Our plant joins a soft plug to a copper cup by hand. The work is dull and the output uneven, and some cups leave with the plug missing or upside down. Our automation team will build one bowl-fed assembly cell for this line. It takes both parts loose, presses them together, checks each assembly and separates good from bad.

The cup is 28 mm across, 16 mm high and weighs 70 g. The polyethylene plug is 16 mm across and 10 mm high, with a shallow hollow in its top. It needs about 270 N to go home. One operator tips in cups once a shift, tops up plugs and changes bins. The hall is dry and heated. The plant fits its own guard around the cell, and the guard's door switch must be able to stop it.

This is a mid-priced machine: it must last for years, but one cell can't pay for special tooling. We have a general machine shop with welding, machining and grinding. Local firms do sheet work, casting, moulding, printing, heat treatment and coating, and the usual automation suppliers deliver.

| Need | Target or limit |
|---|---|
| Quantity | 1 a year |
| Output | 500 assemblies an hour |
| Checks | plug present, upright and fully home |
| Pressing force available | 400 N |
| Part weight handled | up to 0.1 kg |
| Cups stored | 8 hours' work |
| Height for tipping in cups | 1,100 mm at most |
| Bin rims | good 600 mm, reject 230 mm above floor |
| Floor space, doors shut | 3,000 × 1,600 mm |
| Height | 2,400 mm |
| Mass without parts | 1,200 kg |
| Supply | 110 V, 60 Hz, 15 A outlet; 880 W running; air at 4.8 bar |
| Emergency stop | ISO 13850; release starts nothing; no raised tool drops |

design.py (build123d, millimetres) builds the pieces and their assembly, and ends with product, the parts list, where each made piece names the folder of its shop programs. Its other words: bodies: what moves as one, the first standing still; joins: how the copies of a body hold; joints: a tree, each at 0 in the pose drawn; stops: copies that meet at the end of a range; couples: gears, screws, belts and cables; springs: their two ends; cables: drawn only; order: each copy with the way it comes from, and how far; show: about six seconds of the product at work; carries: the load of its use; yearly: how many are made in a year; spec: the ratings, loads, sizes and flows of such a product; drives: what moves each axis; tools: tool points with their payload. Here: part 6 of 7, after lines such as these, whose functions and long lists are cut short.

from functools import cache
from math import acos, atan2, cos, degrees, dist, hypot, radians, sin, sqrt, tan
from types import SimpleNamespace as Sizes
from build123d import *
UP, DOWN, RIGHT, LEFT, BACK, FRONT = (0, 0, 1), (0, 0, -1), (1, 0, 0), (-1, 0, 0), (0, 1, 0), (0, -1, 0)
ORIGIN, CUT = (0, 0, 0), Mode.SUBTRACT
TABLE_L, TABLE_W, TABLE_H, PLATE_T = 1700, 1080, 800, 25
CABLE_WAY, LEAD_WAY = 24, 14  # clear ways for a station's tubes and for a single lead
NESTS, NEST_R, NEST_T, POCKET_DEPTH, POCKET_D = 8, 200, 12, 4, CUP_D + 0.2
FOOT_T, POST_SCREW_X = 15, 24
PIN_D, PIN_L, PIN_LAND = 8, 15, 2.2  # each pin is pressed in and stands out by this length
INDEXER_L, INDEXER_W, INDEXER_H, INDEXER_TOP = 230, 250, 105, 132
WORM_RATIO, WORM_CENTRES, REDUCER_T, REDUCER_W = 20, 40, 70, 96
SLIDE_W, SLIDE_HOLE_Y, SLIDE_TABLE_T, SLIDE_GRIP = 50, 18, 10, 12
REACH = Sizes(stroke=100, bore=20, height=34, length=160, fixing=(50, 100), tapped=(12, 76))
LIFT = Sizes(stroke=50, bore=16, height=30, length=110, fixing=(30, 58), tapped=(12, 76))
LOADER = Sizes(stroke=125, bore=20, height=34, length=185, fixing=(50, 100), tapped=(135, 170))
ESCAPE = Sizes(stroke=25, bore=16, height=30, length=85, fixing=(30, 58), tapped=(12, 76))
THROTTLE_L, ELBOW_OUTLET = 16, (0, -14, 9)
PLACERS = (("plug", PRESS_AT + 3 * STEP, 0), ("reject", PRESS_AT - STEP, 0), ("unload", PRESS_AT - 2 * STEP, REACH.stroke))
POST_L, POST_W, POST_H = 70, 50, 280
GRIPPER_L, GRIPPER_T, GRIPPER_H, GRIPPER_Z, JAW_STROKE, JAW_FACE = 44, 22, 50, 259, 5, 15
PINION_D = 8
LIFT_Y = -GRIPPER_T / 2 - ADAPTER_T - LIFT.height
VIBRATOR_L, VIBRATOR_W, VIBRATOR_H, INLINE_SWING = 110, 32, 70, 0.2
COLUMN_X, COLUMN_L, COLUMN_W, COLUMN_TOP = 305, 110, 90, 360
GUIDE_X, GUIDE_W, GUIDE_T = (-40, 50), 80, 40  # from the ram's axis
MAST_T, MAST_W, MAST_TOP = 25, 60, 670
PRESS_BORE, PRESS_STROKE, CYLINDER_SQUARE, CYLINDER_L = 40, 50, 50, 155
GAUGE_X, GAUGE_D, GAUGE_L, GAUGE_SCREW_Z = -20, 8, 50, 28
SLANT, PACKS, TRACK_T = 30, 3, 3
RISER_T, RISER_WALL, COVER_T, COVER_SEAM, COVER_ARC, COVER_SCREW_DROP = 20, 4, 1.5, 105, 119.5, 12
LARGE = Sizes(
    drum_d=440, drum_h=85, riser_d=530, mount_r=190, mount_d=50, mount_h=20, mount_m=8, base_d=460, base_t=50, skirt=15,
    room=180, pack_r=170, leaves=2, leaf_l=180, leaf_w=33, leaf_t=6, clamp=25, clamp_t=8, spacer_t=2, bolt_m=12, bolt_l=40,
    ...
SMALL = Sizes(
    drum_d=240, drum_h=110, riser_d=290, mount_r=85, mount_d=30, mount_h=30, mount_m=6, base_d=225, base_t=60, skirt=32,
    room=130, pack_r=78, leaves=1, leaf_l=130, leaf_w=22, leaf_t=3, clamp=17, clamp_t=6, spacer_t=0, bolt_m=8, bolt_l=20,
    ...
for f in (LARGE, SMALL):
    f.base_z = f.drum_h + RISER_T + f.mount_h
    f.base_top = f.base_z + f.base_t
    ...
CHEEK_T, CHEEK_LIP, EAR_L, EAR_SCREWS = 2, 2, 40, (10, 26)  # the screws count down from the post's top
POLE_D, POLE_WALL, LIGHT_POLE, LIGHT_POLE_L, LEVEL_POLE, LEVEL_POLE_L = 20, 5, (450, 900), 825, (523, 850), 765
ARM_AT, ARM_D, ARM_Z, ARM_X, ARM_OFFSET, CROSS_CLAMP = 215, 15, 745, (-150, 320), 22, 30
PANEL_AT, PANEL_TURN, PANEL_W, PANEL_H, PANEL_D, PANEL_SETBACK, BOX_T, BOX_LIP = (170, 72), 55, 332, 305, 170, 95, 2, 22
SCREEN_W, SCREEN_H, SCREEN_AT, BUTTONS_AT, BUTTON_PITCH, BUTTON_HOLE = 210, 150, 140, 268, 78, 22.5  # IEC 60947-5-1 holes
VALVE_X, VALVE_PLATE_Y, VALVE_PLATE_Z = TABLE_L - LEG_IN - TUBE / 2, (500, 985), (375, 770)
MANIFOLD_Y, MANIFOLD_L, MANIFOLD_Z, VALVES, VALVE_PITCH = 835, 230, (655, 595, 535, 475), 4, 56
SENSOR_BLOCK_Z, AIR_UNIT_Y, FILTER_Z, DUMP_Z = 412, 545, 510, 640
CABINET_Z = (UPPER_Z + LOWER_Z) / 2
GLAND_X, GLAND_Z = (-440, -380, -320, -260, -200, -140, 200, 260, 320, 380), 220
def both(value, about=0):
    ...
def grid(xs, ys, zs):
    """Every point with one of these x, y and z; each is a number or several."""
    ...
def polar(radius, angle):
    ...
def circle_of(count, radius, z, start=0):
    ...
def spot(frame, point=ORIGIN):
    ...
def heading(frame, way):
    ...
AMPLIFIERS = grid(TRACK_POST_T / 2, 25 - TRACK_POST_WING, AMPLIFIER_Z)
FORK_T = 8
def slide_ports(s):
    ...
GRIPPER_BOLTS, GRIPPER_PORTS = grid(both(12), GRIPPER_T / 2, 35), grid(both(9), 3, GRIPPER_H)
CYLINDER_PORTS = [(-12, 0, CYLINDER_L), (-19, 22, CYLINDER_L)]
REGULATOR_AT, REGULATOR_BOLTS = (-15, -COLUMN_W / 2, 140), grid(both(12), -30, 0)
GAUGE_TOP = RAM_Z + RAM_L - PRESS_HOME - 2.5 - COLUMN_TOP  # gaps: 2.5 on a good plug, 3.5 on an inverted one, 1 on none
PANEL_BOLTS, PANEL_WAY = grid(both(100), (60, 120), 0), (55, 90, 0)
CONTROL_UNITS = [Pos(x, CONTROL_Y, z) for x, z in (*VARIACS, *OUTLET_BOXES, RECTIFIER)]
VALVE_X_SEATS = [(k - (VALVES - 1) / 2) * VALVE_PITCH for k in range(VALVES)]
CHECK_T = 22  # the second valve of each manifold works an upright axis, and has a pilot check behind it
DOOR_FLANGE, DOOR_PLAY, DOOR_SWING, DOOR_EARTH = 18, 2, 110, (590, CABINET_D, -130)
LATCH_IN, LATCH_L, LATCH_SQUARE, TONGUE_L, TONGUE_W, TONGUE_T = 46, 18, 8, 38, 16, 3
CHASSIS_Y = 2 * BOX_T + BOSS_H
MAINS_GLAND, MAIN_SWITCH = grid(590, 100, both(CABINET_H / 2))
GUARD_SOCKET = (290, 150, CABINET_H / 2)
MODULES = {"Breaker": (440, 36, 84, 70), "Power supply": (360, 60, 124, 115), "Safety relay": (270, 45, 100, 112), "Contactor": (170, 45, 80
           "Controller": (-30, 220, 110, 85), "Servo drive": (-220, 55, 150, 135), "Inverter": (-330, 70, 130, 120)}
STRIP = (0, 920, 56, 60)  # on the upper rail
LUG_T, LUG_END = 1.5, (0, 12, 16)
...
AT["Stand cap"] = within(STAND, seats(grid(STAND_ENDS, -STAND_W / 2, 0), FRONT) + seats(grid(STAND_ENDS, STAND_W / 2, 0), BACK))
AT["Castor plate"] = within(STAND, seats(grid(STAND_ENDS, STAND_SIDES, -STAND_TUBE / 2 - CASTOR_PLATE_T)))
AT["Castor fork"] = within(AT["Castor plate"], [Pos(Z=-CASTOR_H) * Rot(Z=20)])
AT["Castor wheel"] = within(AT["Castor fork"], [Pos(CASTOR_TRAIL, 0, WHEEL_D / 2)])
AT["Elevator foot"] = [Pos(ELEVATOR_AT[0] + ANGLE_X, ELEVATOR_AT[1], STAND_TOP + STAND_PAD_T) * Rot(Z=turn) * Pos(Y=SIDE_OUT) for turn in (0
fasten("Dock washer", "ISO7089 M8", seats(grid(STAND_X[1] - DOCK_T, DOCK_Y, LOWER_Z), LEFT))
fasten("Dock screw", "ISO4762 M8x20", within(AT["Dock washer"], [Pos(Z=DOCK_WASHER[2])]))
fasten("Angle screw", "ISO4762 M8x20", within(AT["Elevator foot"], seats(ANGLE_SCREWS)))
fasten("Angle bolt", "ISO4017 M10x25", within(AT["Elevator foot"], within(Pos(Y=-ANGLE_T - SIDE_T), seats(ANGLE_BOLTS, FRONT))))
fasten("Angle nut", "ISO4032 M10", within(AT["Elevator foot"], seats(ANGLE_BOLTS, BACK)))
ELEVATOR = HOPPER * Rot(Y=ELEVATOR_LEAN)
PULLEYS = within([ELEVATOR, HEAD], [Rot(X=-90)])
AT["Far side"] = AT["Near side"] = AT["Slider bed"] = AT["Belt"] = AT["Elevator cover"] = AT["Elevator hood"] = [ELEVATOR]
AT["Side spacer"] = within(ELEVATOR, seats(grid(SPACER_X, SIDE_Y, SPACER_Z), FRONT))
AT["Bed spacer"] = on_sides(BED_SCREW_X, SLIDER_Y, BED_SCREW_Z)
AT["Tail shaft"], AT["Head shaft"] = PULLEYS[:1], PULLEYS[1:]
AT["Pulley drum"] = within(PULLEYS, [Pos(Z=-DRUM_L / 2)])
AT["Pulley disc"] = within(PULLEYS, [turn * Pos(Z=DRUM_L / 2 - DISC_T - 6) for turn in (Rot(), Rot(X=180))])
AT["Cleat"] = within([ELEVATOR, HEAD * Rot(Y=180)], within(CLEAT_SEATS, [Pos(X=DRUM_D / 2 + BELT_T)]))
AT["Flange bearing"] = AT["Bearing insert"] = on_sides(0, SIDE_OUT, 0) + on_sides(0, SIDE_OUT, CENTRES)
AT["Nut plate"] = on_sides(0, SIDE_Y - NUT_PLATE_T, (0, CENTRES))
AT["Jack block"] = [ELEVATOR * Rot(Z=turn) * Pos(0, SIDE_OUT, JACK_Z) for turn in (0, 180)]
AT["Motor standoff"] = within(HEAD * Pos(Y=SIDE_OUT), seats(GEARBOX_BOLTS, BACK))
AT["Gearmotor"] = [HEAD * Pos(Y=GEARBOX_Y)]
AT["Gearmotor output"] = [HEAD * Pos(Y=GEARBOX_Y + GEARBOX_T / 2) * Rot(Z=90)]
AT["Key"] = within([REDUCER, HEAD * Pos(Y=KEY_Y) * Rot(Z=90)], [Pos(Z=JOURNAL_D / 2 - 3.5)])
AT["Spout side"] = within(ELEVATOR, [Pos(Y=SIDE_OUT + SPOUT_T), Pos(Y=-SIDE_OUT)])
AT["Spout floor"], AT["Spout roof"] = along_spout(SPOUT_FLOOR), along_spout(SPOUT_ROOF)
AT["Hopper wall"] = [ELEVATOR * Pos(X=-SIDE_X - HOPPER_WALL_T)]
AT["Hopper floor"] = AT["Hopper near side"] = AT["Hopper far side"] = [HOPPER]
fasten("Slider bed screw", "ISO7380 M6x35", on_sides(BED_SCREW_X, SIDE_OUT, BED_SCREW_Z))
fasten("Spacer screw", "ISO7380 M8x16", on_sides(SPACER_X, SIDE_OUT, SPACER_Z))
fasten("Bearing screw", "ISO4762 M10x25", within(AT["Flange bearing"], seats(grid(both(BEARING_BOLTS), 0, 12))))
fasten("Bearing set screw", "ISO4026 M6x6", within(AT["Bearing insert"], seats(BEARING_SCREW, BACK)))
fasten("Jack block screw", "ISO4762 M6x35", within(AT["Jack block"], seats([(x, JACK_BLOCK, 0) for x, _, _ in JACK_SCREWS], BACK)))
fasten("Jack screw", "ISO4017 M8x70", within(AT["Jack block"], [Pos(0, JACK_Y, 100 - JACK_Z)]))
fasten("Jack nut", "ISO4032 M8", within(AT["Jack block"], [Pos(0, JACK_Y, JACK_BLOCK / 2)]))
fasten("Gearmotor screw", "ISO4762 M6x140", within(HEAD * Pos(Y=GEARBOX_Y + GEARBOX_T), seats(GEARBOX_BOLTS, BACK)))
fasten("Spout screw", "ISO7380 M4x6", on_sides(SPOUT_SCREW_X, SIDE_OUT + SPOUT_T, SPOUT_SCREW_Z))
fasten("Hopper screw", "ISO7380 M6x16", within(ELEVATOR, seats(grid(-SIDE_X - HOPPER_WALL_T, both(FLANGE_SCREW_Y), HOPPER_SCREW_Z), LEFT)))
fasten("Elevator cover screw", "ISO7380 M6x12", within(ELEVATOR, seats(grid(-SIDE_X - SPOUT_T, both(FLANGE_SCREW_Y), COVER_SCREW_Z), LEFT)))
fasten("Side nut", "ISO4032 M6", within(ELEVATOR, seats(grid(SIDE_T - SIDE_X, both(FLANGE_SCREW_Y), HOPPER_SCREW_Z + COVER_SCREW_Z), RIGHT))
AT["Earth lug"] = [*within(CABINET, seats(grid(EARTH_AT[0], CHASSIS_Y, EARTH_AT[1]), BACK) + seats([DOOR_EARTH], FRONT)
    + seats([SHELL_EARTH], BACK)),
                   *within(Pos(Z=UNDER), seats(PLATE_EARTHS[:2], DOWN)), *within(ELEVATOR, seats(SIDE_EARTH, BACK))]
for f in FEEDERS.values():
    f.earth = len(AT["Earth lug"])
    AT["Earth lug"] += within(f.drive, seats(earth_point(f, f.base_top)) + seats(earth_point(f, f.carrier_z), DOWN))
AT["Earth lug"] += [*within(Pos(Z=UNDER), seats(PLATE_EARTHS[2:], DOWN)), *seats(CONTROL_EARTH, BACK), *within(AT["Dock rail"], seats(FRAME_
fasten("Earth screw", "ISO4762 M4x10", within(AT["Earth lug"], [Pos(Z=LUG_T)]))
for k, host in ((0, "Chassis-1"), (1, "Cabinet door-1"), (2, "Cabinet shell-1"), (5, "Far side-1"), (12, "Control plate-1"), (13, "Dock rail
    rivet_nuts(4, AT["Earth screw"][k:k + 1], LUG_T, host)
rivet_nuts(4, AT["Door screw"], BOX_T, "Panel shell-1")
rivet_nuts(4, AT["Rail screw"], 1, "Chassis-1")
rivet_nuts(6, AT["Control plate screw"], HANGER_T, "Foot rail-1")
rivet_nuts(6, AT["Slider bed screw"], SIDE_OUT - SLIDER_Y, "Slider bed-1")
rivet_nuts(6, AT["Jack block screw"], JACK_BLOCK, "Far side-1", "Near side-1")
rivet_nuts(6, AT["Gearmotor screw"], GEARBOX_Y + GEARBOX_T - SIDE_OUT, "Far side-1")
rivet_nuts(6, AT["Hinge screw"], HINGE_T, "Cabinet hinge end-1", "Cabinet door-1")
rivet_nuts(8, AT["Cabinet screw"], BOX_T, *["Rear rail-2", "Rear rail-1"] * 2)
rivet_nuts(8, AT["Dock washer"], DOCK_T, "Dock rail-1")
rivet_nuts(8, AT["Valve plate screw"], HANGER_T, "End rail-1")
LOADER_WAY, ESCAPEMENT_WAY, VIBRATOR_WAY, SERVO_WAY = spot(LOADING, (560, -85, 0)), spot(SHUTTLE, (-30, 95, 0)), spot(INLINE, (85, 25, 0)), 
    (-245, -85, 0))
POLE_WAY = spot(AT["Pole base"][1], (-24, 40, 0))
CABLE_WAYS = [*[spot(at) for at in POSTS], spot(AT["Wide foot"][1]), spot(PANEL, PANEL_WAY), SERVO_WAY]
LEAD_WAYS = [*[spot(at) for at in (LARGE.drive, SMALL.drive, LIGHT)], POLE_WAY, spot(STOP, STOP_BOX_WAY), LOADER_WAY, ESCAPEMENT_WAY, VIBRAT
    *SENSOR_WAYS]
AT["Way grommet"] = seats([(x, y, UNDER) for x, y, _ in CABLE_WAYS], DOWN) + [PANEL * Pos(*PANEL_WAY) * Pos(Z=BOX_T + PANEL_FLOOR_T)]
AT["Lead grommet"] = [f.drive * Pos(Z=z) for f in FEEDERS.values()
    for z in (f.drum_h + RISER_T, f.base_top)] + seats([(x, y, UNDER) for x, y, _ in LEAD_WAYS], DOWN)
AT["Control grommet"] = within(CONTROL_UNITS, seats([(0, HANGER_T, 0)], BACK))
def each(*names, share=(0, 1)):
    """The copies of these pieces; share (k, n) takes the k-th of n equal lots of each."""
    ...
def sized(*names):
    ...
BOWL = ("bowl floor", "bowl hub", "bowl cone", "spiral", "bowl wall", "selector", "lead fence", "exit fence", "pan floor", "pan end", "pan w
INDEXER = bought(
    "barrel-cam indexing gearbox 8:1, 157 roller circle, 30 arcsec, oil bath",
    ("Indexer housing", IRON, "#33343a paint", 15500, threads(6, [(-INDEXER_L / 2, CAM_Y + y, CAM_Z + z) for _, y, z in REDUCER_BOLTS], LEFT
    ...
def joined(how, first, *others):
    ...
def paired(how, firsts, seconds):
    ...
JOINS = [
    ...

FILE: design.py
    *joined("weld", "Short rail-2", "Leg-3", "Leg-4", "Foot rail-1"), *joined("weld", "End rail-1", "Leg-3", "Leg-4"),
    *joined("weld", "Front rail-1", "Leg-1", "Leg-3", "Short rail-3", *each("Plate pad")[::2]),
    *joined("weld", "Rear rail-1", "Leg-2", "Leg-4", "Short rail-3", *each("Plate pad")[1::2]),
    *joined("weld", "Rear rail-2", "Leg-2", "Leg-4"), *paired("weld", each("Foot plate"), each("Leg")),
    *joined("weld", "Stand end-1", *each("Stand rail"), *each("Stand cap")[::2], *each("Castor plate")[:2]),
    *joined("weld", "Stand end-2", *each("Stand rail"), *each("Stand cap")[1::2], *each("Castor plate")[2:]),
    *paired("weld", each("Stand dock"), each("Stand cap")[1::2]),
    *paired("weld", each("Stand pad"), each("Stand rail")[2:]), ["Chute lug-1", "Chute side-1", "weld"],
    *paired("weld", each("Pulley disc"), ["Tail shaft-1"] * 2 + ["Head shaft-1"] * 2),
        *paired("weld", each("Pulley disc"), ["Pulley drum-1"] * 2 + ["Pulley drum-2"] * 2),
    *[j for side in each("Chute side") for j in joined("weld", side, *each("Chute front", "Chute ramp", "Chute back"))],
    *[j for side in each("Spout side") for j in joined("weld", side, *each("Spout floor", "Spout roof"))],
    *[j for kind in TRACKS for j in joined("weld", f"{kind} track floor-1", *each(f"{kind} track cheek"))],
    *joined("weld", "Hopper wall-1", *each("Hopper floor", "Hopper near side", "Hopper far side")),
        *joined("weld", "Hopper floor-1", *each("Hopper near side", "Hopper far side")),
    *joined("weld", "Panel shell-1", *each("Panel side", "Panel floor")),
    *joined("weld", "Cabinet shell-1", *each("Cabinet end", "Cabinet hinge end", "Chassis boss")),
    *joined("weld", "Latch strip-1", "Cabinet end-1", "Cabinet shell-1"),
    *[[f"{size} {a}-1", f"{size} {b}-1", "weld"] for size in FEEDERS for a, b in (
        ("bowl floor", "bowl hub"), ("bowl floor", "bowl cone"), ("bowl floor", "bowl wall"), ("bowl wall", "spiral"), ("bowl wall", "selector"),
            ("bowl wall", "pan floor"),
        ("pan floor", "pan end"), ("bowl wall", "pan end"), ("pan wall", "pan end"), ("pan wall", "pan floor"), ("pan wall", "selector"),
        ("selector", "lead fence"), ("selector", "exit fence"))],
    ["Balance plate-1", "Large bowl wall-1", "weld"], ["Elevator hood-1", "Elevator cover-1", "weld"],
    *joined("press", "Top plate-1", *each("Foot dowel", "Indexer dowel")),
    *paired("press", each("Post dowel", "Post diamond pin"), each("Narrow foot", "Wide foot") * 2), *joined("press", "Dial-1", *each("Nest dowel")),
    ["Dial dowel-1", "Turret-1", "press"], ["Ram bush-1", "Ram guide-1", "press"], ["Pole cap-1", "Level pole-1", "press"],
    *[j for m, hosts in RIVET_NUTS.items() for j in paired("crimp", each(f"Rivet nut M{m}"), hosts)],
    *paired("press", each("Way grommet"), ["Top plate-1"] * len(CABLE_WAYS) + ["Panel bracket-1"]),
        *joined("press", "Control plate-1", *each("Control grommet")),
    *paired("press", each("Lead grommet"), each(*sized("riser plate", "base")) + ["Top plate-1"] * len(LEAD_WAYS)),
    *joined("glue", "Drop pipe-1", "Funnel-1", "Pipe elbow-1"), ["Slope pipe-1", "Pipe elbow-1", "glue"],  # solvent cement
    *joined("glue", "Touch panel-1", "Screen-1", "Screen frame-1"),  # bonded by its maker
    *joined("glue", "Belt-1", *each("Cleat")),  # welded on by high frequency
    *[[unit, "DIN rail-1", "snap"] for unit in each(*MODULES)], ["Terminal strip-1", "DIN rail-2", "snap"],
    *paired("rests", each("Cup"), [nest for nest in each("Nest") if nest != "Nest-6"]),
    *paired("press", each("Plug")[:3], ("Cup-1", "Cup-6", "Cup-7")), *paired("rests", each("Plug")[3:], ("Cup-2", "Cup-3")),
]

# ---------------------------------------------------------------- axes

AIR = 0.48  # N/mm2
BODIES, JOINTS, DRIVES, STOPS, SPRINGS = {"frame": ["Top plate-1"]}, [], [], [], []


def axis(name, kind, on, copies, frame, way, point=ORIGIN, **more):
    BODIES[name] = copies
    JOINTS.append({"name": name, "type": kind, "on": on, "moves": name, "at": spot(frame, point), "axis": heading(frame, way), **more})


def air_axis(name, on, carried, pair, frame, way, span, force, speed):
    """A stroke that ends where the moving part of the pair meets the fixed one."""
    axis(name, "slide", on, [pair[1], *carried], frame, way, range=span)
    STOPS.extend({"joint": name, "at": end, "between": pair[::-1]} for end in span)
    if force:
        DRIVES.append({"joint": name, "by": pair, "rated": force, "peak": force, "speed": speed})


def thrust(bore):
    return round(AIR * 0.785 * bore**2)


axis("dial", "hinge", "frame", each("Turret", "Turret inner ring", "Cam roller", "Dial", "Dial screw", "Dial dowel", "Nest", "Nest screw", "Nest dowel", "Cup",
    "Plug"), DIAL, UP, (0, 0, INDEXER_H + 10))
axis("camshaft", "hinge", "frame", [*each("Camshaft", "Cam bearing cone", "Reducer wheel"), "Key-1"], CAM, RIGHT)
axis("dial rotor", "hinge", "frame", each("Servo rotor", "Reducer worm"), SERVO, UP)
# 0.64 N m x 20 x 8, at 75% in the worm and 85% in the cam
DRIVES.append({"joint": "dial", "by": each("Servo stator", "Servo rotor"), "rated": 65, "peak": 190, "speed": 112, "brake": True})
for k, (name, more) in enumerate((("tail pulley", ["Tail shaft-1"]), ("elevator", ["Head shaft-1", "Gearmotor output-1", "Key-2"]))):
    axis(name, "hinge", "frame", more + each("Pulley drum", "Pulley disc", "Bearing insert", "Bearing set screw", share=(k, 2)), PULLEYS[k], UP)
DRIVES.append({"joint": "elevator", "by": each("Gearmotor", "Gearmotor output"), "rated": 50, "peak": 90, "speed": 150})

for size, f in FEEDERS.items():
    torque = round(f.pull * f.pack_r * tan(radians(SLANT)) / 1000, 1)  # the slanted leaves turn the magnet's pull into twist
    upper = each(*[f"{size} {name}" for name in ("spring block", "block screw", "spring clamp", "spring bolt")], *["Leaf spacer"] * (f is LARGE), share=(1, 2))
    bowl = each(*[f"{size} {name}" for name in ("carrier", "armature", "armature screw", "centre washer", "centre screw", *BOWL)],
        *["Balance plate"] * (f is LARGE))
    axis(f"{size.lower()} bowl", "hinge", "frame", bowl + upper + each("Earth lug", "Earth screw", share=(f.earth + 1, len(AT["Earth lug"]))), f.drive, UP,
        (0, 0, f.base_top + f.room / 2), range=both(f.swing), flexes=f"{size} leaf spring-1")
    for leaf, at in zip(each(f"{size} leaf spring")[1:], AT[f"{size} leaf spring"][1:]):
        low, high = sorted((spot(at, (0, y, f.leaf_t / 2)) for y in both(f.leaf_l / 2)), key=lambda p: p[2])
        SPRINGS.append({"copy": leaf, "from": ["frame", low], "to": [f"{size.lower()} bowl", high]})
    DRIVES.append({"joint": f"{size.lower()} bowl", "by": each(f"{size} magnet", f"{size} armature"), "rated": torque, "peak": 2 * torque,
        "speed": round(377 * f.swing)})
# The inline vibrator swings freely on its own leaves, and meets no stops
air_axis("inline track", "frame", each("Inline track", "Inline screw", "Inline roof", "Inline roof screw"), each("Vibrator base", "Vibrator top"),
    AT["Inline track"][0], LEFT, both(INLINE_SWING), 30, 75)
air_axis("loader", "frame", each("Pusher", "Pusher riser", "Pusher screw"), each("Loader slide body", "Loader slide table"), AT["Loader slide body"][0], LEFT,
    (0, LOADER.stroke), thrust(LOADER.bore), 400)
air_axis("escapement", "frame", each("Shuttle", "Shuttle screw"), each("Escapement slide body", "Escapement slide table"), AT["Escapement slide body"][0], LEFT,
    (0, ESCAPE.stroke), thrust(ESCAPE.bore), 250)
air_axis("press", "frame", each("Ram", "Punch", "Gauge flag", "Rod coupling"), each("Press cylinder", "Press rod"), AT["Ram bush"][0], DOWN, (0, PRESS_STROKE),
    thrust(PRESS_BORE), 200)
for k, (name, _, stands_in) in enumerate(PLACERS):
    lot = (k, len(PLACERS))
    air_axis(f"{name} reach", "frame", each("Cross plate", "Cross plate screw", "Lift slide body", "Lift screw", "Lift throttle", share=lot),
             each("Reach slide body", "Reach slide table", share=lot), AT["Reach slide body"][k], LEFT, (-stands_in, REACH.stroke - stands_in),
                 thrust(REACH.bore), 400)
    air_axis(f"{name} lift", f"{name} reach", each("Gripper plate", "Gripper plate screw", "Gripper body", "Gripper screw", "Gripper throttle", share=lot),
             each("Lift slide body", "Lift slide table", share=lot), AT["Lift slide body"][k], LEFT, (0, LIFT.stroke), thrust(LIFT.bore), 300)
    for j, jaw in enumerate(("gripper", "second jaw"), 2 * k):
        air_axis(f"{name} {jaw}", f"{name} lift", [each("Plug finger", "Cup finger")[j], *each("Finger screw", share=(j, 6))],
                 [f"Gripper body-{k + 1}", f"Gripper jaw-{j + 1}"], AT["Gripper jaw"][j], LEFT, (0, JAW_STROKE), 40 * (jaw == "gripper"), 100)
    axis(f"{name} pinion", "hinge", f"{name} lift", each("Gripper pinion", share=lot), AT["Gripper pinion"][k], UP, (0, 0, 16))

# The cabinet's door swings once both latches are turned
LATCH_NAMES = ("lower latch", "upper latch")
DOOR_NUTS = [nut for m, hosts in RIVET_NUTS.items() for nut, host in zip(each(f"Rivet nut M{m}"), hosts) if host == "Cabinet door-1"]
axis("door", "hinge", "frame", [*each("Cabinet door", "Hinge leaf", "Latch housing", "Latch nut"), *each("Hinge screw", share=(1, 2)), *DOOR_NUTS,
    "Earth lug-2", "Earth screw-2"], AT["Hinge base"][0], DOWN, range=(0, DOOR_SWING), after=dict.fromkeys(LATCH_NAMES, 90), holds_by="hand")
STOPS += [{"joint": "door", "at": 0, "between": each("Cabinet door", "Cabinet shell")},
          {"joint": "door", "at": DOOR_SWING, "between": ["Hinge leaf-1", "Hinge base-1"]}]
for k, name in enumerate(LATCH_NAMES):
    pair = each("Latch spindle", "Latch housing", share=(k, 2))
    axis(name, "hinge", "door", each("Latch spindle", "Latch tongue", "Latch screw", share=(k, 2)), AT["Latch housing"][k], UP, (0, 0, -12), range=(0, 90),
        holds_by=pair)
    STOPS += [{"joint": name, "at": end, "between": pair} for end in (0, 90)]

COUPLES = [
    {"follows": "camshaft", "drive": "dial", "ratio": NESTS, "between": ["Camshaft-1", "Cam roller-1"], "unit": True},
    {"follows": "dial rotor", "drive": "camshaft", "ratio": WORM_RATIO, "between": ["Reducer worm-1", "Reducer wheel-1"], "unit": True},
    {"follows": "tail pulley", "drive": "elevator", "between": each("Pulley drum"), "belt": "Belt-1"},
]
for k, (name, _, _) in enumerate(PLACERS):
    pinion, first, second = each("Gripper pinion", "Gripper jaw", share=(k, len(PLACERS)))
    COUPLES += [{"follows": f"{name} pinion", "drive": f"{name} gripper", "ratio": degrees(2 / PINION_D), "between": [pinion, first], "unit": True},
                {"follows": f"{name} second jaw", "drive": f"{name} pinion", "ratio": radians(PINION_D / 2), "between": [second, pinion], "unit": True}]

# ---------------------------------------------------------------- order of assembly


def put(*names, way=UP, travel=None, share=(0, 1)):
    """Steps that bring the copies in from way, seen in each copy's own frame; those that come the same way share a step."""
    steps = []
    for name in names:
        length = FASTENERS.get(name, "").partition("x")[2]
        ways = {}
        for copy in each(name, share=share):
            ways.setdefault(tuple(round(v, 6) + 0 for v in heading(AT[name][int(copy.rpartition("-")[2]) - 1], way)), []).append(copy)
        steps += [{"put": copies, "from": toward, "travel": travel or (int(length) + 12 if length else 60)} for toward, copies in ways.items()]
    return steps


def singly(steps, *onward):
    """A step for each copy; onward are further moves on its way out."""
    return [{"put": [copy], "path": [[step["travel"] * v for v in step["from"]], *onward]} for step in steps for copy in step["put"]]


def steer(name, *moves):
    """A piece that needs several straight moves, listed from its place outward in its own frame."""
    return [{"put": each(name), "path": [heading(AT[name][0], way) for way in moves]}]


def move(copies, way=UP, travel=60):
    return [{"put": copies, "from": way, "travel": travel}]


def group(name, steps, way=UP, travel=60):
    return [{"group": name, "steps": steps}, *move([f"@{name}"], way, travel)]


def steer_group(name, steps, *moves):
    return [{"group": name, "steps": steps}, {"put": [f"@{name}"], "path": list(moves)}]


def nut_steps(*hosts):
    """Sets the rivet nuts of these pieces."""
    return [step for m, held in RIVET_NUTS.items() for k, host in enumerate(held) if host in each(*hosts)
        for step in put(f"Rivet nut M{m}", travel=18, share=(k, len(held)))]


def earth_steps(*ks):
    return [step for k in ks for step in put("Earth lug", "Earth screw", share=(k, len(AT["Earth lug"])))]


def feeder_steps(size):
    def own(*names, **how):
        return put(*[f"{size} {name}" for name in names], **how)

    f, lower, upper = FEEDERS[size], (0, 2), (1, 2)
    grommets, leaves = each("Lead grommet")[2 * (f is SMALL):][:2], []
    for k in range(PACKS * f.leaves):
        leaves += own("leaf spring", share=(k, PACKS * f.leaves), travel=20)
        if f.spacer_t and k % 2 == 0:
            leaves += put("Leaf spacer", share=(k // 2, 2 * PACKS), travel=20) + put("Leaf spacer", share=(PACKS + k // 2, 2 * PACKS), way=DOWN, travel=20)
    selector = steer_group(f"{size} selector", own("selector", "lead fence", "exit fence"), heading(f.bowl, (f.track_w + f.wall_t + 1, 0, 0)),
        (0, 0, f.wall_h))
    bowl = (own("bowl floor", "bowl hub", "bowl cone") + own("bowl wall", "spiral", travel=f.wall_h + 10) + own("pan floor", travel=f.wall_h)
        + own("pan end", travel=f.wall_h)
            + selector + own("pan wall", travel=f.wall_h)
                + put("Balance plate", way=(1, 1, 0)) * (f is LARGE))
    return [
        *group(f"{size} riser", own("riser drum", "riser plate")), *move(grommets[:1]), *own("riser screw", "rubber mount", "base"), *move(grommets[1:]),
            *own("mount screw", "magnet stud"),
        *earth_steps(f.earth),
        *own("gap nut", share=lower), *own("magnet"), *own("gap nut", share=upper, travel=25), *own("spring block", "block screw", share=lower), *leaves,
        *own("spring clamp", share=lower, travel=20), *own("spring bolt", share=lower),
        *group(f"{size} carrier", own("carrier") + own("armature", way=DOWN) + own("armature screw") + earth_steps(f.earth + 1)
            + own("spring block", "block screw", share=upper)),
        *own("spring clamp", share=upper, travel=20), *own("spring bolt", share=upper),
            *singly(own("drive cover", way=(*polar(1, COVER_SEAM + COVER_ARC / 2), 0), travel=f.carrier_d - f.base_d + 5), (0, 0, 400)), *own("cover screw"),
        *group(f"{size} bowl", bowl), *own("centre washer", "centre screw"),
    ]


def track_steps(k, kind):
    channel = put(f"{kind} track cheek", share=(0, 2)) + put(f"{kind} track floor", way=BACK) + put(f"{kind} track cheek", way=BACK, share=(1, 2))
    roof = put(f"{kind} track roof") + move(each(f"{kind} roof spacer")) + put(f"{kind} roof screw") + put("Roof nut", share=(k, len(TRACKS)))
    return group(f"{kind} track", channel + roof, travel=120)


def pin_steps(k):
    return put("Post dowel", "Post diamond pin", share=(k, len(FEET)))


def foot_steps(k, *onward):
    return singly(put("Foot screw", share=(k, len(FEET))), *onward)


def placer_steps(k):
    lot, out = (k, len(PLACERS)), heading(HEADS[k], BACK)
    fingers = put("Plug finger", way=RIGHT, travel=15) if k == 0 else put("Cup finger", way=RIGHT, travel=15, share=(k - 1, 2))
    return group(f"{PLACERS[k][0]} placer", [
        *put("Narrow foot", share=lot), *pin_steps(k), *move([each("Bright post", "Placer post")[k]]), *put("Post screw", share=(k, len(FEET))),
        *move(each("Reach slide body", "Reach slide table", share=lot), out), *put("Reach screw", "Reach throttle", share=lot),
        *put("Cross plate", way=BACK, share=lot), *put("Cross plate screw", share=lot),
        *move(each("Lift slide body", "Lift slide table", share=lot), out), *put("Lift screw", "Lift throttle", share=lot),
        *put("Gripper plate", way=BACK, share=lot), *put("Gripper plate screw", share=lot),
        *move(each("Gripper body", "Gripper jaw", "Gripper pinion", share=lot), out), *put("Gripper screw", "Gripper throttle", share=lot), *fingers,
            *put("Finger screw", share=lot),
    ], travel=400) + foot_steps(k, heading(HEADS[k], (0, -20, 0)), (0, 0, 400))


def pulley_steps(k, shaft):
    discs = each("Pulley disc", share=(k, 2))
    return group(shaft, put(shaft) + move(discs[:1], BACK, 160) + move(discs[1:], FRONT, 80) + put("Pulley drum", way=DOWN, travel=240, share=(k, 2)), FRONT,
        140)


FAR, NEAR = (0, 2), (1, 2)
ORDER = [
    # table
    *move(["Leg-1"]), *move(["Short rail-1", "Dock rail-1"], BACK), *move(["Leg-2"], BACK), *move(each("Front rail", "Rear rail", "Foot rail"), RIGHT),
    *move(["Leg-3", "Leg-4"], RIGHT), *move(["Short rail-2", "End rail-1"], RIGHT, 100), *move(["Short rail-3"], UP, 100), *put("Plate pad"),
        *put("Foot plate", way=DOWN),
    *nut_steps("Rear rail", "Dock rail", "End rail", "Foot rail"), *put("Levelling nut"), *put("Levelling foot", way=DOWN, travel=100),
    *put("Top plate", "Plate screw"),
    *move(each("Way grommet")[:-1] + each("Lead grommet")[4:], DOWN, 120), *earth_steps(3, 4, 10, 11, 13),
    # indexer and dial
    *put("Indexer dowel", "Foot dowel"),
    *group("dial drive", [*move(each(*INDEXER)), *move(["Key-1"], UP, 100),
        *move(each("Reducer housing", "Reducer wheel", "Reducer worm"), heading(DIAL, LEFT), 80), *put("Reducer screw"),
                          *move(each("Servo stator", "Servo rotor"), heading(SERVO, UP)), *put("Servo screw")]),
    *put("Indexer screw", "Anvil shim", "Anvil", "Anvil screw", "Dial dowel", "Dial", "Dial screw"), *put("Nest dowel", way=DOWN),
        *put("Nest", "Nest screw", "Cup", "Plug"),
    # stations
    *put("Sensor post"), *put("Part sensor", way=BACK, travel=20), *put("Sensor screw", *STANDS[:-1], "Cup track post"),
        *singly(put("Stand screw", travel=130)),
    *put("Fibre amplifier", way=RIGHT), *put("Amplifier screw"),
    *group("loader base", put("Wide foot", share=(0, 2)) + pin_steps(3) + put("Loader block") + put("Post screw", share=(3, len(FEET)))), *foot_steps(3),
    *move(each("Loader slide body", "Loader slide table")), *move(each("Escapement slide body", "Escapement slide table")),
        *move(each("Vibrator base", "Vibrator top")),
    *put("Slide screw", "Vibrator screw", "Loader throttle", "Escapement throttle", "Loader bed", "Bed screw", "Pusher riser", "Pusher", "Pusher screw",
        "Shuttle", "Shuttle screw", "Inline track", "Inline screw", "Inline roof", "Inline roof screw"),
    *steer_group("press", [
        *put("Wide foot", share=(1, 2)), *pin_steps(4), *put("Press column"), *put("Post screw", share=(4, len(FEET))), *put("Press regulator", way=FRONT),
            *put("Regulator screw"),
        *group("press head", [*put("Ram guide", "Ram bush", "Height gauge", "Gauge set screw", "Press mast", "Mast screw"),
            *move(each("Press cylinder", "Press rod"), heading(DIAL, LEFT)),
                              *put("Cylinder screw", "Press throttle"), *put("Rod coupling", "Gauge flag", way=DOWN, travel=25), *put("Ram", way=DOWN, travel=170),
                                  *put("Punch", way=DOWN)], heading(DIAL, LEFT)),
        *put("Guide screw")], (0, 0, 2 * PIN_L), heading(DIAL, (40, 0, 0)), (0, 0, 250)), *foot_steps(4),
    *[step for k in range(len(PLACERS)) for step in placer_steps(k)],
    # feeders and tracks
    *feeder_steps("Large"), *feeder_steps("Small"),
    *track_steps(0, "Cup"), *track_steps(1, "Plug"), *put("Track screw", "Fibre fork", "Plug fork", "Fork set screw"),
    # chute, pipe, poles and panel
    *group("chute", put("Chute side", share=(0, 2)) + move(each("Chute front", "Chute back"), RIGHT) + put("Chute ramp", way=RIGHT, travel=100)
        + put("Chute side", way=RIGHT, share=(1, 2)) + put("Chute lug", way=LEFT), FRONT, 300),
    *put("Chute screw", "Chute lug screw"), *put("Pipe collar", way=RIGHT), *put("Collar screw"), *put("Drop pipe", way=DOWN, travel=260),
        *put("Collar set screw"), *put("Funnel", travel=30),
    *put("Pipe elbow", way=DOWN), *put("Slope pipe", travel=30),
    *put("Pole base", "Pole base screw", "Light pole", "Level pole", "Cross clamp", "Pole cap"), *put("Level arm", travel=200),
    *move(each("Level sensor", "Level sensor head"), heading(ARM, RIGHT)), *move(each("Light base", "Green lamp", "Amber lamp", "Red lamp")),
        *put("Pole set screw"),
    *put("Panel bracket", "Bracket screw"),

    *group("panel", [*put("Panel shell"), *put("Panel floor", way=LEFT, travel=PANEL_W + 10), *put("Panel side", way=LEFT, share=(0, 2)),
        *put("Panel side", way=RIGHT, share=(1, 2)),
                     *nut_steps("Panel shell"), *move(each("Touch panel", "Screen frame", "Screen"), heading(FACE, UP)),
                         *singly(put("Screen screw", travel=50), heading(PANEL, (0, PANEL_D, 0))), *put("Start button", "Mode switch"),
                         *put("Stop button", share=(0, 2)),
                     *put("Reset button"), *put("Contact block", way=DOWN, travel=25, share=(4, 5)),
                     *move(each("Contact block")[:3], heading(FACE, DOWN), 30)]),
    *singly(move(each("Way grommet")[-1:], UP, 30)), *singly(put("Panel screw", travel=50)), *put("Panel back", way=BACK, travel=10), *put("Stop box"),
        *singly(put("Stop box screw", travel=130)), *put("Stop button", share=(1, 2)),
    # controls
    *steer("Control plate", (0, -80, 0), (100, 0, 0), (0, 0, -100), (0, -300, 0)), *singly(put("Hanger screw", travel=110)),
        *put("Control plate screw", "Control grommet"), *nut_steps("Control plate"), *earth_steps(12),
    *[step for k in range(3) for step in move(each("Feeder control", "Feeder knob", share=(k, 3)), FRONT)], *put("Relay box", "Fuse box", way=FRONT),
        *put("Control screw"),
    *put("Valve plate", way=LEFT), *put("Valve plate screw"), *[step for k in range(4) for step in move(each("Manifold", "Valve", share=(k, 4)), RIGHT)],
    *put("Sensor block", "Input module", way=FRONT), *put("Module screw"),
    *move(each("Filter regulator", "Filter bowl", "Air gauge"), RIGHT), *move(each("Dump valve"), RIGHT), *put("Air unit screw"),
    *put("Pilot check", way=BACK), *put("Check screw"),
    *group("cabinet", put("Cabinet shell", "Chassis boss") + put("Cabinet end", way=LEFT) + put("Cabinet hinge end", way=RIGHT)
        + put("Latch strip", way=BACK) + put("Gland", "Guard socket") + put("Gland nut", way=DOWN)
           + nut_steps("Cabinet shell", "Cabinet hinge end") + earth_steps(2) + put("Main switch") + put("Contact block", way=DOWN, share=(3, 5)), BACK),
    *put("Cabinet screw"), *put("Chassis", way=BACK, travel=220), *put("Chassis screw"), *nut_steps("Chassis"), *put("DIN rail", way=BACK, travel=220),
        *put("Rail screw"), *earth_steps(0),
    *put(*MODULES, "Terminal strip", way=BACK, travel=220),
    *steer_group("door", [
        *put("Cabinet door"), *nut_steps("Cabinet door"), *earth_steps(1),
        *[step for unit in (("Hinge base", "Hinge leaf"), ("Latch housing", "Latch spindle")) for k in range(2) for step in move(each(*unit, share=(k, 2)), BACK)],
        *put("Hinge screw", share=(1, 2)), *put("Latch nut", "Latch tongue", way=DOWN), *put("Latch screw")],
        (BOX_LIP + TONGUE_L - LATCH_IN + 1, 0, 0), (0, 100, 0)),
    *put("Hinge screw", share=(0, 2)), *put("Door screw"),
    # elevator
    *group("elevator on its stand", [
        *move(["Stand end-1"]), *move(each("Stand rail"), RIGHT), *move(["Stand end-2"], RIGHT), *put("Stand cap", "Stand pad", "Stand dock"),
        *put("Castor plate", way=DOWN),
        *[step for k in range(4) for step in move(each("Castor fork", "Castor wheel", share=(k, 4)), DOWN)],
        *group("elevator", [
            *put("Far side"), *nut_steps("Far side"), *earth_steps(5), *put("Bed spacer", way=DOWN, share=FAR),
                *group("bed", put("Slider bed") + nut_steps("Slider bed"), FRONT),
            *put("Bed spacer", share=NEAR), *put("Side spacer"), *put("Slider bed screw", "Spacer screw", share=FAR), *put("Nut plate", way=DOWN, share=FAR),
            *pulley_steps(0, "Tail shaft"), *pulley_steps(1, "Head shaft"), {"put": each("Belt", "Cleat"), "in_place": "threaded"},
                *put("Nut plate", share=NEAR), *put("Near side", way=FRONT),
            *nut_steps("Near side"), *put("Slider bed screw", "Spacer screw", share=NEAR),
            *[step for k in range(4) for step in move(each("Flange bearing", "Bearing insert", share=(k, 4)), (BACK, FRONT)[k % 2], 130)],
                *put("Bearing screw", "Bearing set screw"),
            *put("Jack block", "Elevator foot", way=BACK), *put("Jack block screw", "Jack nut", "Jack screw", "Angle bolt", "Angle nut"),
            *group("spout", put("Spout side", share=FAR) + move(each("Spout floor", "Spout roof"), FRONT) + put("Spout side", way=FRONT, share=NEAR),
                heading(ELEVATOR, RIGHT)), *put("Spout screw"),
            *put("Key", share=(1, 2)), *put("Motor standoff"), *move(each("Gearmotor", "Gearmotor output"), BACK, 100), *put("Gearmotor screw"),
            *group("hopper", put("Hopper wall") + put("Hopper floor", way=LEFT) + put("Hopper near side", way=FRONT) + put("Hopper far side", way=BACK),
                heading(ELEVATOR, LEFT)),
            *group("cover", put("Elevator cover", "Elevator hood"), heading(ELEVATOR, UP), 130),
            *singly(put("Hopper screw", "Elevator cover screw")), *put("Side nut", travel=20)]),
        *put("Angle screw")], LEFT, 400),
    *put("Dock washer", "Dock screw"), *put("Mains plug", "Air plug"),
]

# ---------------------------------------------------------------- cables and air lines
#
# Supply rails
#   110 V 60 Hz, 15 A   mains plug > cord > terminal strip > main switch > breaker
#   earth               cord > terminal strip > chassis, door, shell, top plate (gland 10) > elevator, control plate, table frame;
#                       by each power cable to its motor or feeder base > carrier
#   110 V switched      breaker > contactor 1 > contactor 2 > servo drive (3 A, 8 A peak), inverter (5 A), fuse box (3 x 3 A)
#   24 V DC, 5 A        power supply > safety relay, controller, terminal strip (panel, valves, sensors and light: 2.4 A in all)
#   air, 4.8 bar        air plug > coiled hose > filter regulator > soft-start and dump valve > four manifolds
# Loads and inputs      driver or input                    cable
#   dial servo, brake   servo drive and its brake output   gland 5, 4 x 1 + 2 x 0.5
#   dial encoder        servo drive                        gland 6, screened pairs
#   elevator motor      inverter                           gland 4, the yellow 4 x 0.75 up the level pole
#   three feeder coils  relay box and feeder control each  gland 1 to the fuse box, with the relays' 24 V cores; 3 x 0.75 to each coil
#   twelve cylinders    5/2 fieldbus valves, four spare    gland 7; two tubes of 4 each, the press's through its regulator; pilot checks on press and lifts
#   end switches, part, queue, level and height sensors    sensor block on the fieldbus, a lead each
#   panel, its buttons  controller                         gland 2
#   stack light         controller                         gland 3, inside its pole
#   dump valve          safety relay                       gland 8, with its pressure switch
#   two stop buttons    safety relay, two channels         gland 9 to the stop box and on to the panel
#   guard switch        safety relay, two channels         guard socket, in series with the stop buttons
#   reset button, lamp  safety relay, monitored reset      four more cores of the stop cable; in series with both contactors' mirror contacts
# Either stop button drops both contactors and the dump valve; the servo's brake closes, and the pilot checks hold press and lifts where they are.
# Releasing it starts nothing: the reset button arms the relay, and only if both contactors have opened. The air then rises slowly. There is no fan.
# Each bowl runs while its track's upper fork is clear; the pusher waits while the cup track's lower fork is clear.
# The cell stands as built, without the guard that it needs in production. Its looms are tied to the rails; the ties are left off

CABLES = []
SHEATH, SIGNAL, YELLOW, HOSE, GREEN = "black rubber", "dark grey plastic", "#e0b81e plastic", "#dcdad0 plastic", "#7fa02a plastic"
TUBE_D, LEAD_D, BEND = 4, 3, 3.5  # bends in diameters
LOOM_Z, ARCH_Z, LOOP_X = 670, 335, 90  # under the rails; where the lines to a placer's head lean over, and how far out they loop


def lay(d, corners, frame=Location(), body="frame"):
    """A run through corners that are given in a frame, with its bends rounded."""
    points = [Vector(spot(frame, p)) for p in corners]
    ways = [(b - a).normalized() for a, b in zip(points, points[1:])]
    marks = [(points[0], ways[0])]
    for corner, a, b in zip(points[1:], ways, ways[1:]):
        setback = BEND * d * tan(radians(a.get_angle(b) / 2))
        marks += [(corner - a * setback, a), (corner + b * setback, b)] * (setback > 0.05)
    return [[body, tuple(point), tuple(way)] for point, way in (*marks, (points[-1], ways[-1]))]


def cable(d, finish, *runs):
    CABLES.append({"d": d, "finish": finish, "through": [mark for run in runs for mark in run]})


def wire(d, finish, *corners):
    cable(d, finish, lay(d, corners))


def seen(frame, *points):
    return [spot(frame, p) for p in points]


def level(point, z):
    return (*point[:2], z)


def to_bank(d, port, corners):
    """From a port behind the valve plate, under the top plate and up to a station's first corner."""
    x, y, z = port
    lane = LOOM_Z - (MANIFOLD_Z[0] - z) / 6
    gather = [(x - 60, y, z), (x - 180, MANIFOLD_Y - 70 + (y - MANIFOLD_Y) / 3, lane)]
    return lay(d, [port, *gather, level(corners[0], lane), *corners])


VALVES_USED = [(0, 1, 2)] * len(PLACERS) + [(0, 2, 1)]  # reach, lift, gripper of each placer; loader, escapement, press
AIR_PORTS = iter([(VALVE_X - CHECK_T * (k == 1), MANIFOLD_Y + VALVE_X_SEATS[k], z + dz) for z, used in zip(MANIFOLD_Z, VALVES_USED) for k in used
    for dz in both(6)])
INPUTS = iter([(VALVE_X, MANIFOLD_Y + 16 * (k - 5.5), z) for k in range(12) for z in both(6, SENSOR_BLOCK_Z)])


def tube(corners, *onward):
    cable(TUBE_D, HOSE, to_bank(TUBE_D, next(AIR_PORTS), corners), *onward)


def lead(corners, *onward):
    cable(LEAD_D, SIGNAL, to_bank(LEAD_D, next(INPUTS), corners), *onward)


def slide_lines(s):
    """Kind, diameter and end of the two tubes and the switch lead of a slide."""
    return [*[(tube, TUBE_D, (x + THROTTLE_L, y, z)) for x, y, z in slide_ports(s)], (lead, LEAD_D, (s.length + 6, 0, s.height - SLIDE_TABLE_T - 6))]


def slack(d, name, k, loop_x, y, *onward):
    """A free loop outboard of a placer's head, which pays out the reach's stroke, and the run on from it."""
    x, _, z = onward[0]
    return lay(d, [(loop_x, y - 4 * d, z), (loop_x, y, z), (x, y, z), *onward], HEADS[k], f"{name} reach")


# Placers: nine lines rise through each post, and six of them loop over to the moving head
for k, (name, _, stands_in) in enumerate(PLACERS):
    lanes = iter(seen(POSTS[k], *circle_of(9, CABLE_WAY / 3, FOOT_T + POST_H)))
    for line, d, end in slide_lines(REACH):
        lane, (behind, end) = next(lanes), seen(AT["Reach slide body"][k], (end[0] + 24, *end[1:]), end)
        line([level(lane, lane[2] + 30), level(behind, lane[2] + 30), behind, end])
    for at, y in zip(AT["Lift throttle"][2 * k:2 * k + 2], (LIFT_Y - 30, LIFT_Y - 24)):
        tube([level(next(lanes), TABLE_H + ARCH_Z)], slack(TUBE_D, name, k, LOOP_X, y, spot(HEADS[k].inverse() * at, ELBOW_OUTLET)))
    socket = spot(HEADS[k].inverse() * AT["Lift slide body"][k], slide_lines(LIFT)[2][2])
    lead([level(next(lanes), TABLE_H + ARCH_Z)], slack(LEAD_D, name, k, LOOP_X, LIFT_Y - 24, level(socket, socket[2] + 12), socket))
    for (line, d, (x, y, z)), aside in zip([*[(tube, TUBE_D, level(p, p[2] + THROTTLE_L)) for p in GRIPPER_PORTS], (lead, LEAD_D, (18, 3, GRIPPER_H))],
        (-36, 33, 40)):
        beside = slack(d, name, k, LOOP_X + (LIFT.stroke + stands_in) / 2, LIFT_Y - 22 - (40 - aside) / 5, (aside, LIFT_Y + 25, ARCH_Z + 22))
        line([level(next(lanes), TABLE_H + ARCH_Z - 22)], beside, lay(d, grid(x, y, (z + 3, z)), AT["Gripper body"][k], f"{name} lift"))

# Loader, escapement and press
for name, s, way in (("Loader", LOADER, LOADER_WAY), ("Escapement", ESCAPE, ESCAPEMENT_WAY)):
    for (line, d, end), lane in zip(slide_lines(s), seen(Pos(*way), *circle_of(3, LEAD_WAY / 4, 0))):
        behind, end = seen(AT[f"{name} slide body"][0], (s.length + 40, *end[1:]), end)
        line([level(lane, TABLE_H + 40), behind, end])
COLUMN_LANES = circle_of(4, CABLE_WAY / 4, 0)
RISE = [seen(DIAL * Pos(COLUMN_X + x, y), (0, 0, COLUMN_TOP + 20), (NEST_R + GUIDE_X[1] + 14 - COLUMN_X, 0, COLUMN_TOP + 70)) for x, y, _ in COLUMN_LANES]
OVER_MAST = [seen(AT["Press cylinder"][0], (GUIDE_X[1] + 16, y, z + 10), (x + 35, y, z + 78), (x, y, z + 62), (x, y, z + THROTTLE_L))
    for x, y, z in CYLINDER_PORTS]
DROP = COLUMN_TOP + 25 - FOOT_T - REGULATOR_AT[2]
tube([level(RISE[3][0], TABLE_H + COLUMN_TOP + 25), *seen(AT["Press regulator"][0], (-36, -15, DROP), (-36, -15, 0), (-18, -15, 0))])
wire(TUBE_D, HOSE, *seen(AT["Press regulator"][0], (18, -15, 0), (36, -15, 0), (36, -15, DROP)), RISE[3][1], *OVER_MAST[0])
tube([*RISE[1], *OVER_MAST[1]])
lead([RISE[0][0], *seen(AT["Press cylinder"][0], (GUIDE_X[1] + 10, MAST_W / 2 + 14, -90), (0, MAST_W / 2 + 14, 60), (0, MAST_W / 2, 60))])
lead([RISE[2][0], *seen(AT["Ram guide"][0], (GUIDE_X[1] + 20, GUIDE_W / 2 + 12, GUIDE_T + 14), (GAUGE_X, GUIDE_W / 2 + 12, -14), (GAUGE_X, 0, -14),
    (GAUGE_X, 0, GUIDE_T + GAUGE_TOP - GAUGE_L))])

# Sensors
for at in AT["Part sensor"]:
    lead(seen(at, (12, 9, -34)))
for at, x in zip(AT["Fibre amplifier"], (9, 14, 14)):
    lead(seen(at, (x, 30, 0), (x, 13, 0)))
FIBRES = [seen(at, (5, -t.width / 2 - CHEEK_T - FORK_T, t.beam_z), (5, out, t.beam_z)) for t, out in zip(TRACKS.values(), (AMPLIFIERS[0][1], -35))
    for at in t.forks]
wire(2.2, SHEATH, *FIBRES[0], *seen(AT["Fibre amplifier"][1], (9, 0, 265), (9, 0, 28)))
wire(2.2, SHEATH, *FIBRES[1], *seen(AT["Fibre amplifier"][0], (60, 0, 0), (18, 0, 0)))
wire(2.2, SHEATH, *FIBRES[2], *seen(AT["Fibre amplifier"][2], (9, 0, 50), (9, 0, 28)))

lead([*seen(Pos(*POLE_WAY), (-4.5, 0, 60)), *seen(ARM, (18, -12, 200 - ARM_Z), (26, -12, -12), (90, ARM_OFFSET, -12), (ARM_X[1] - 25, ARM_OFFSET, -12))])


# In the cabinet
def terminal(name, row, out, x=0, k=0):
    """A unit's upper (1) or lower (-1) terminal, and the corner so far in front of the chassis."""
    _, _, height, depth = MODULES.get(name, STRIP)
    return seen(AT[name][k], (x, 0.6 * depth - 3, row * 0.41 * height), (x, out, row * 0.41 * height))


def link(first, second, finish=SHEATH):
    wire(4, finish, *first, *second[::-1])


def strip(row, out, x):
    return terminal("Terminal strip", row, out, x)


def outward(k, reach=40):
    """Through the k-th gland from inside the cabinet."""
    return seen(AT["Gland"][k - 1], (0, 0, -CHASSIS_Y - 115), (0, 0, 25 + reach))


INLET, SUPPLY = spot(AT["Gland"][-1]), strip(-1, MAINS_GLAND[1] - CHASSIS_Y, 451)
wire(9, SHEATH, *seen(AT["Mains plug"][0], (0, 0, 10), (60, 0, 10)), level(INLET, 65), level(INLET, SUPPLY[0][2]), *SUPPLY[::-1])
link(strip(1, 105, 451), seen(AT["Main switch"][0], (0, 8, -40), (0, 8, -90)))
link(seen(AT["Main switch"][0], (0, -10, -40), (0, -10, -330)), terminal("Breaker", 1, 90))
link(terminal("Breaker", -1, 100, -8), terminal("Power supply", -1, 100))
link(terminal("Breaker", -1, 130, 8), terminal("Contactor", -1, 130, 0, 1))
link(terminal("Contactor", 1, 75, -12, 1), terminal("Contactor", 1, 75, -12))
link(terminal("Contactor", -1, 145, -12), terminal("Servo drive", -1, 145))
link(terminal("Contactor", -1, 155), terminal("Inverter", -1, 155))
link(terminal("Contactor", -1, 110, 12), strip(-1, 110, 156))
link(terminal("Power supply", 1, 100, 15), strip(-1, 100, 375), SIGNAL)
link(terminal("Power supply", 1, 100, -15), terminal("Safety relay", 1, 100, 16), SIGNAL)
link(terminal("Power supply", 1, 140), terminal("Controller", 1, 140, 95), SIGNAL)
link(terminal("Safety relay", 1, 100, 5), strip(-1, 100, 275), YELLOW)
for k in range(2):
    link(terminal("Safety relay", 1, 126 - 8 * k, -6 - 10 * k), terminal("Contactor", 1, 126 - 8 * k, 12, k), YELLOW)
link(terminal("Safety relay", -1, 85, -14), terminal("Contactor", -1, 85, 14, 1), YELLOW)  # feedback loop, through both mirror contacts
link(terminal("Contactor", 1, 95, 0, 1), terminal("Contactor", 1, 95, 3), YELLOW)
link(terminal("Contactor", 1, 105, -5), strip(-1, 105, 139), YELLOW)
link(strip(1, GUARD_SOCKET[1] - CHASSIS_Y, GUARD_SOCKET[0]), seen(AT["Guard socket"][0], (0, 0, -8)), YELLOW)
for x in (-40, 0, 40):
    link(terminal("Controller", 1, 90, x), strip(-1, 90, MODULES["Controller"][0] + x), SIGNAL)
link(terminal("Controller", 1, 145, -100), terminal("Servo drive", 1, 145, 18), SIGNAL)
link(terminal("Controller", 1, 155, -88), terminal("Inverter", 1, 155, 22), SIGNAL)
EARTH = [seen(at * Pos(*LUG_END), ORIGIN, (0, 0, 54 if k < LARGE.earth else 25)) for k, at in enumerate(AT["Earth lug"])]
link(EARTH[0], strip(-1, 70, 435), GREEN)
link(EARTH[2], strip(1, 70, 423), GREEN)
# The door's earth wire hangs in a loop beside the hinges, which pays out the door's swing
cable(4, GREEN, lay(4, [*strip(1, 125, 435), *seen(CABINET, (610, 70, 100), (610, 70, -270), (600, 105, -270))]),
      lay(4, [level(EARTH[1][1], CABINET_Z - 240), *EARTH[1][::-1]], body="door"))


# From the cabinet to the machine
def field(d, finish, k, *corners, start=None):
    wire(d, finish, *(start or strip(1, 115, GLAND_X[k - 1])), *outward(k), *corners)


def behind(k, out, x=0, z=0):
    """Into the back of the k-th unit on the control plate."""
    return seen(CONTROL_UNITS[k], (x, out, z), (x, 0, z))


field(8, SHEATH, 1, (250, 700, 560), *behind(6, 110, 6))
for k in range(3):
    wire(6, SHEATH, *behind(6, 34, -5, 7 * (1 - k))[::-1], *behind(3 + k, 34, 0, -5))
    wire(6, SHEATH, *behind(3 + k, 48, 0, 5)[::-1], *behind(k, 48, 0, -5))
COILS = [seen(AT["Small magnet"][0], ORIGIN), seen(AT["Large magnet"][0], ORIGIN),
    [level(VIBRATOR_WAY, TABLE_H + 50), *seen(AT["Vibrator base"][0], (80, 0, 30), (40, 0, 30))]]
for k, coil in enumerate(COILS):
    wire(6, SHEATH, *behind(k, 80, 0, 5)[::-1], level(coil[0], LOOM_Z + 12), *coil)
field(8, SIGNAL, 2, (400, 560, LOOM_Z), (400, 170, LOOM_Z + 25), *seen(PANEL * Pos(*PANEL_WAY), (-4, 0, -110), (-4, 0, 30), (-4, 30, 120)),
    *seen(AT["Touch panel"][0], (51, 0, -40)))
for k in range(2):
    link(seen(AT["Touch panel"][0], ((k - 1) * BUTTON_PITCH, 30, -40), ((k - 1) * BUTTON_PITCH, 30, -62)), seen(BUTTONS[k], (0, 0, -40), (0, 0, -62)), SIGNAL)
field(6, SIGNAL, 3, (*LIGHT_POLE, LOOM_Z), spot(LIGHT))
YELLOW_LOOP = [(425, 765, 1560), (360, 745, 1590), (405, 745, 1692), (232, 700, 1725), (258, 680, 1877), (120, 645, 1910)]
field(8, YELLOW, 4, *seen(Pos(*POLE_WAY), (2.5, 0, LOOM_Z - TABLE_H), (2.5, 0, 60)),
    *seen(ARM, (0, -17, 200 - ARM_Z), (0, -17, -50), (55, -5, -40), (90, -2, 15)), *YELLOW_LOOP,
      *seen(AT["Gearmotor"][0] * Pos(*MOTOR_SOCKET), (0, 0, 75), ORIGIN), start=terminal("Inverter", 1, 115, -15))
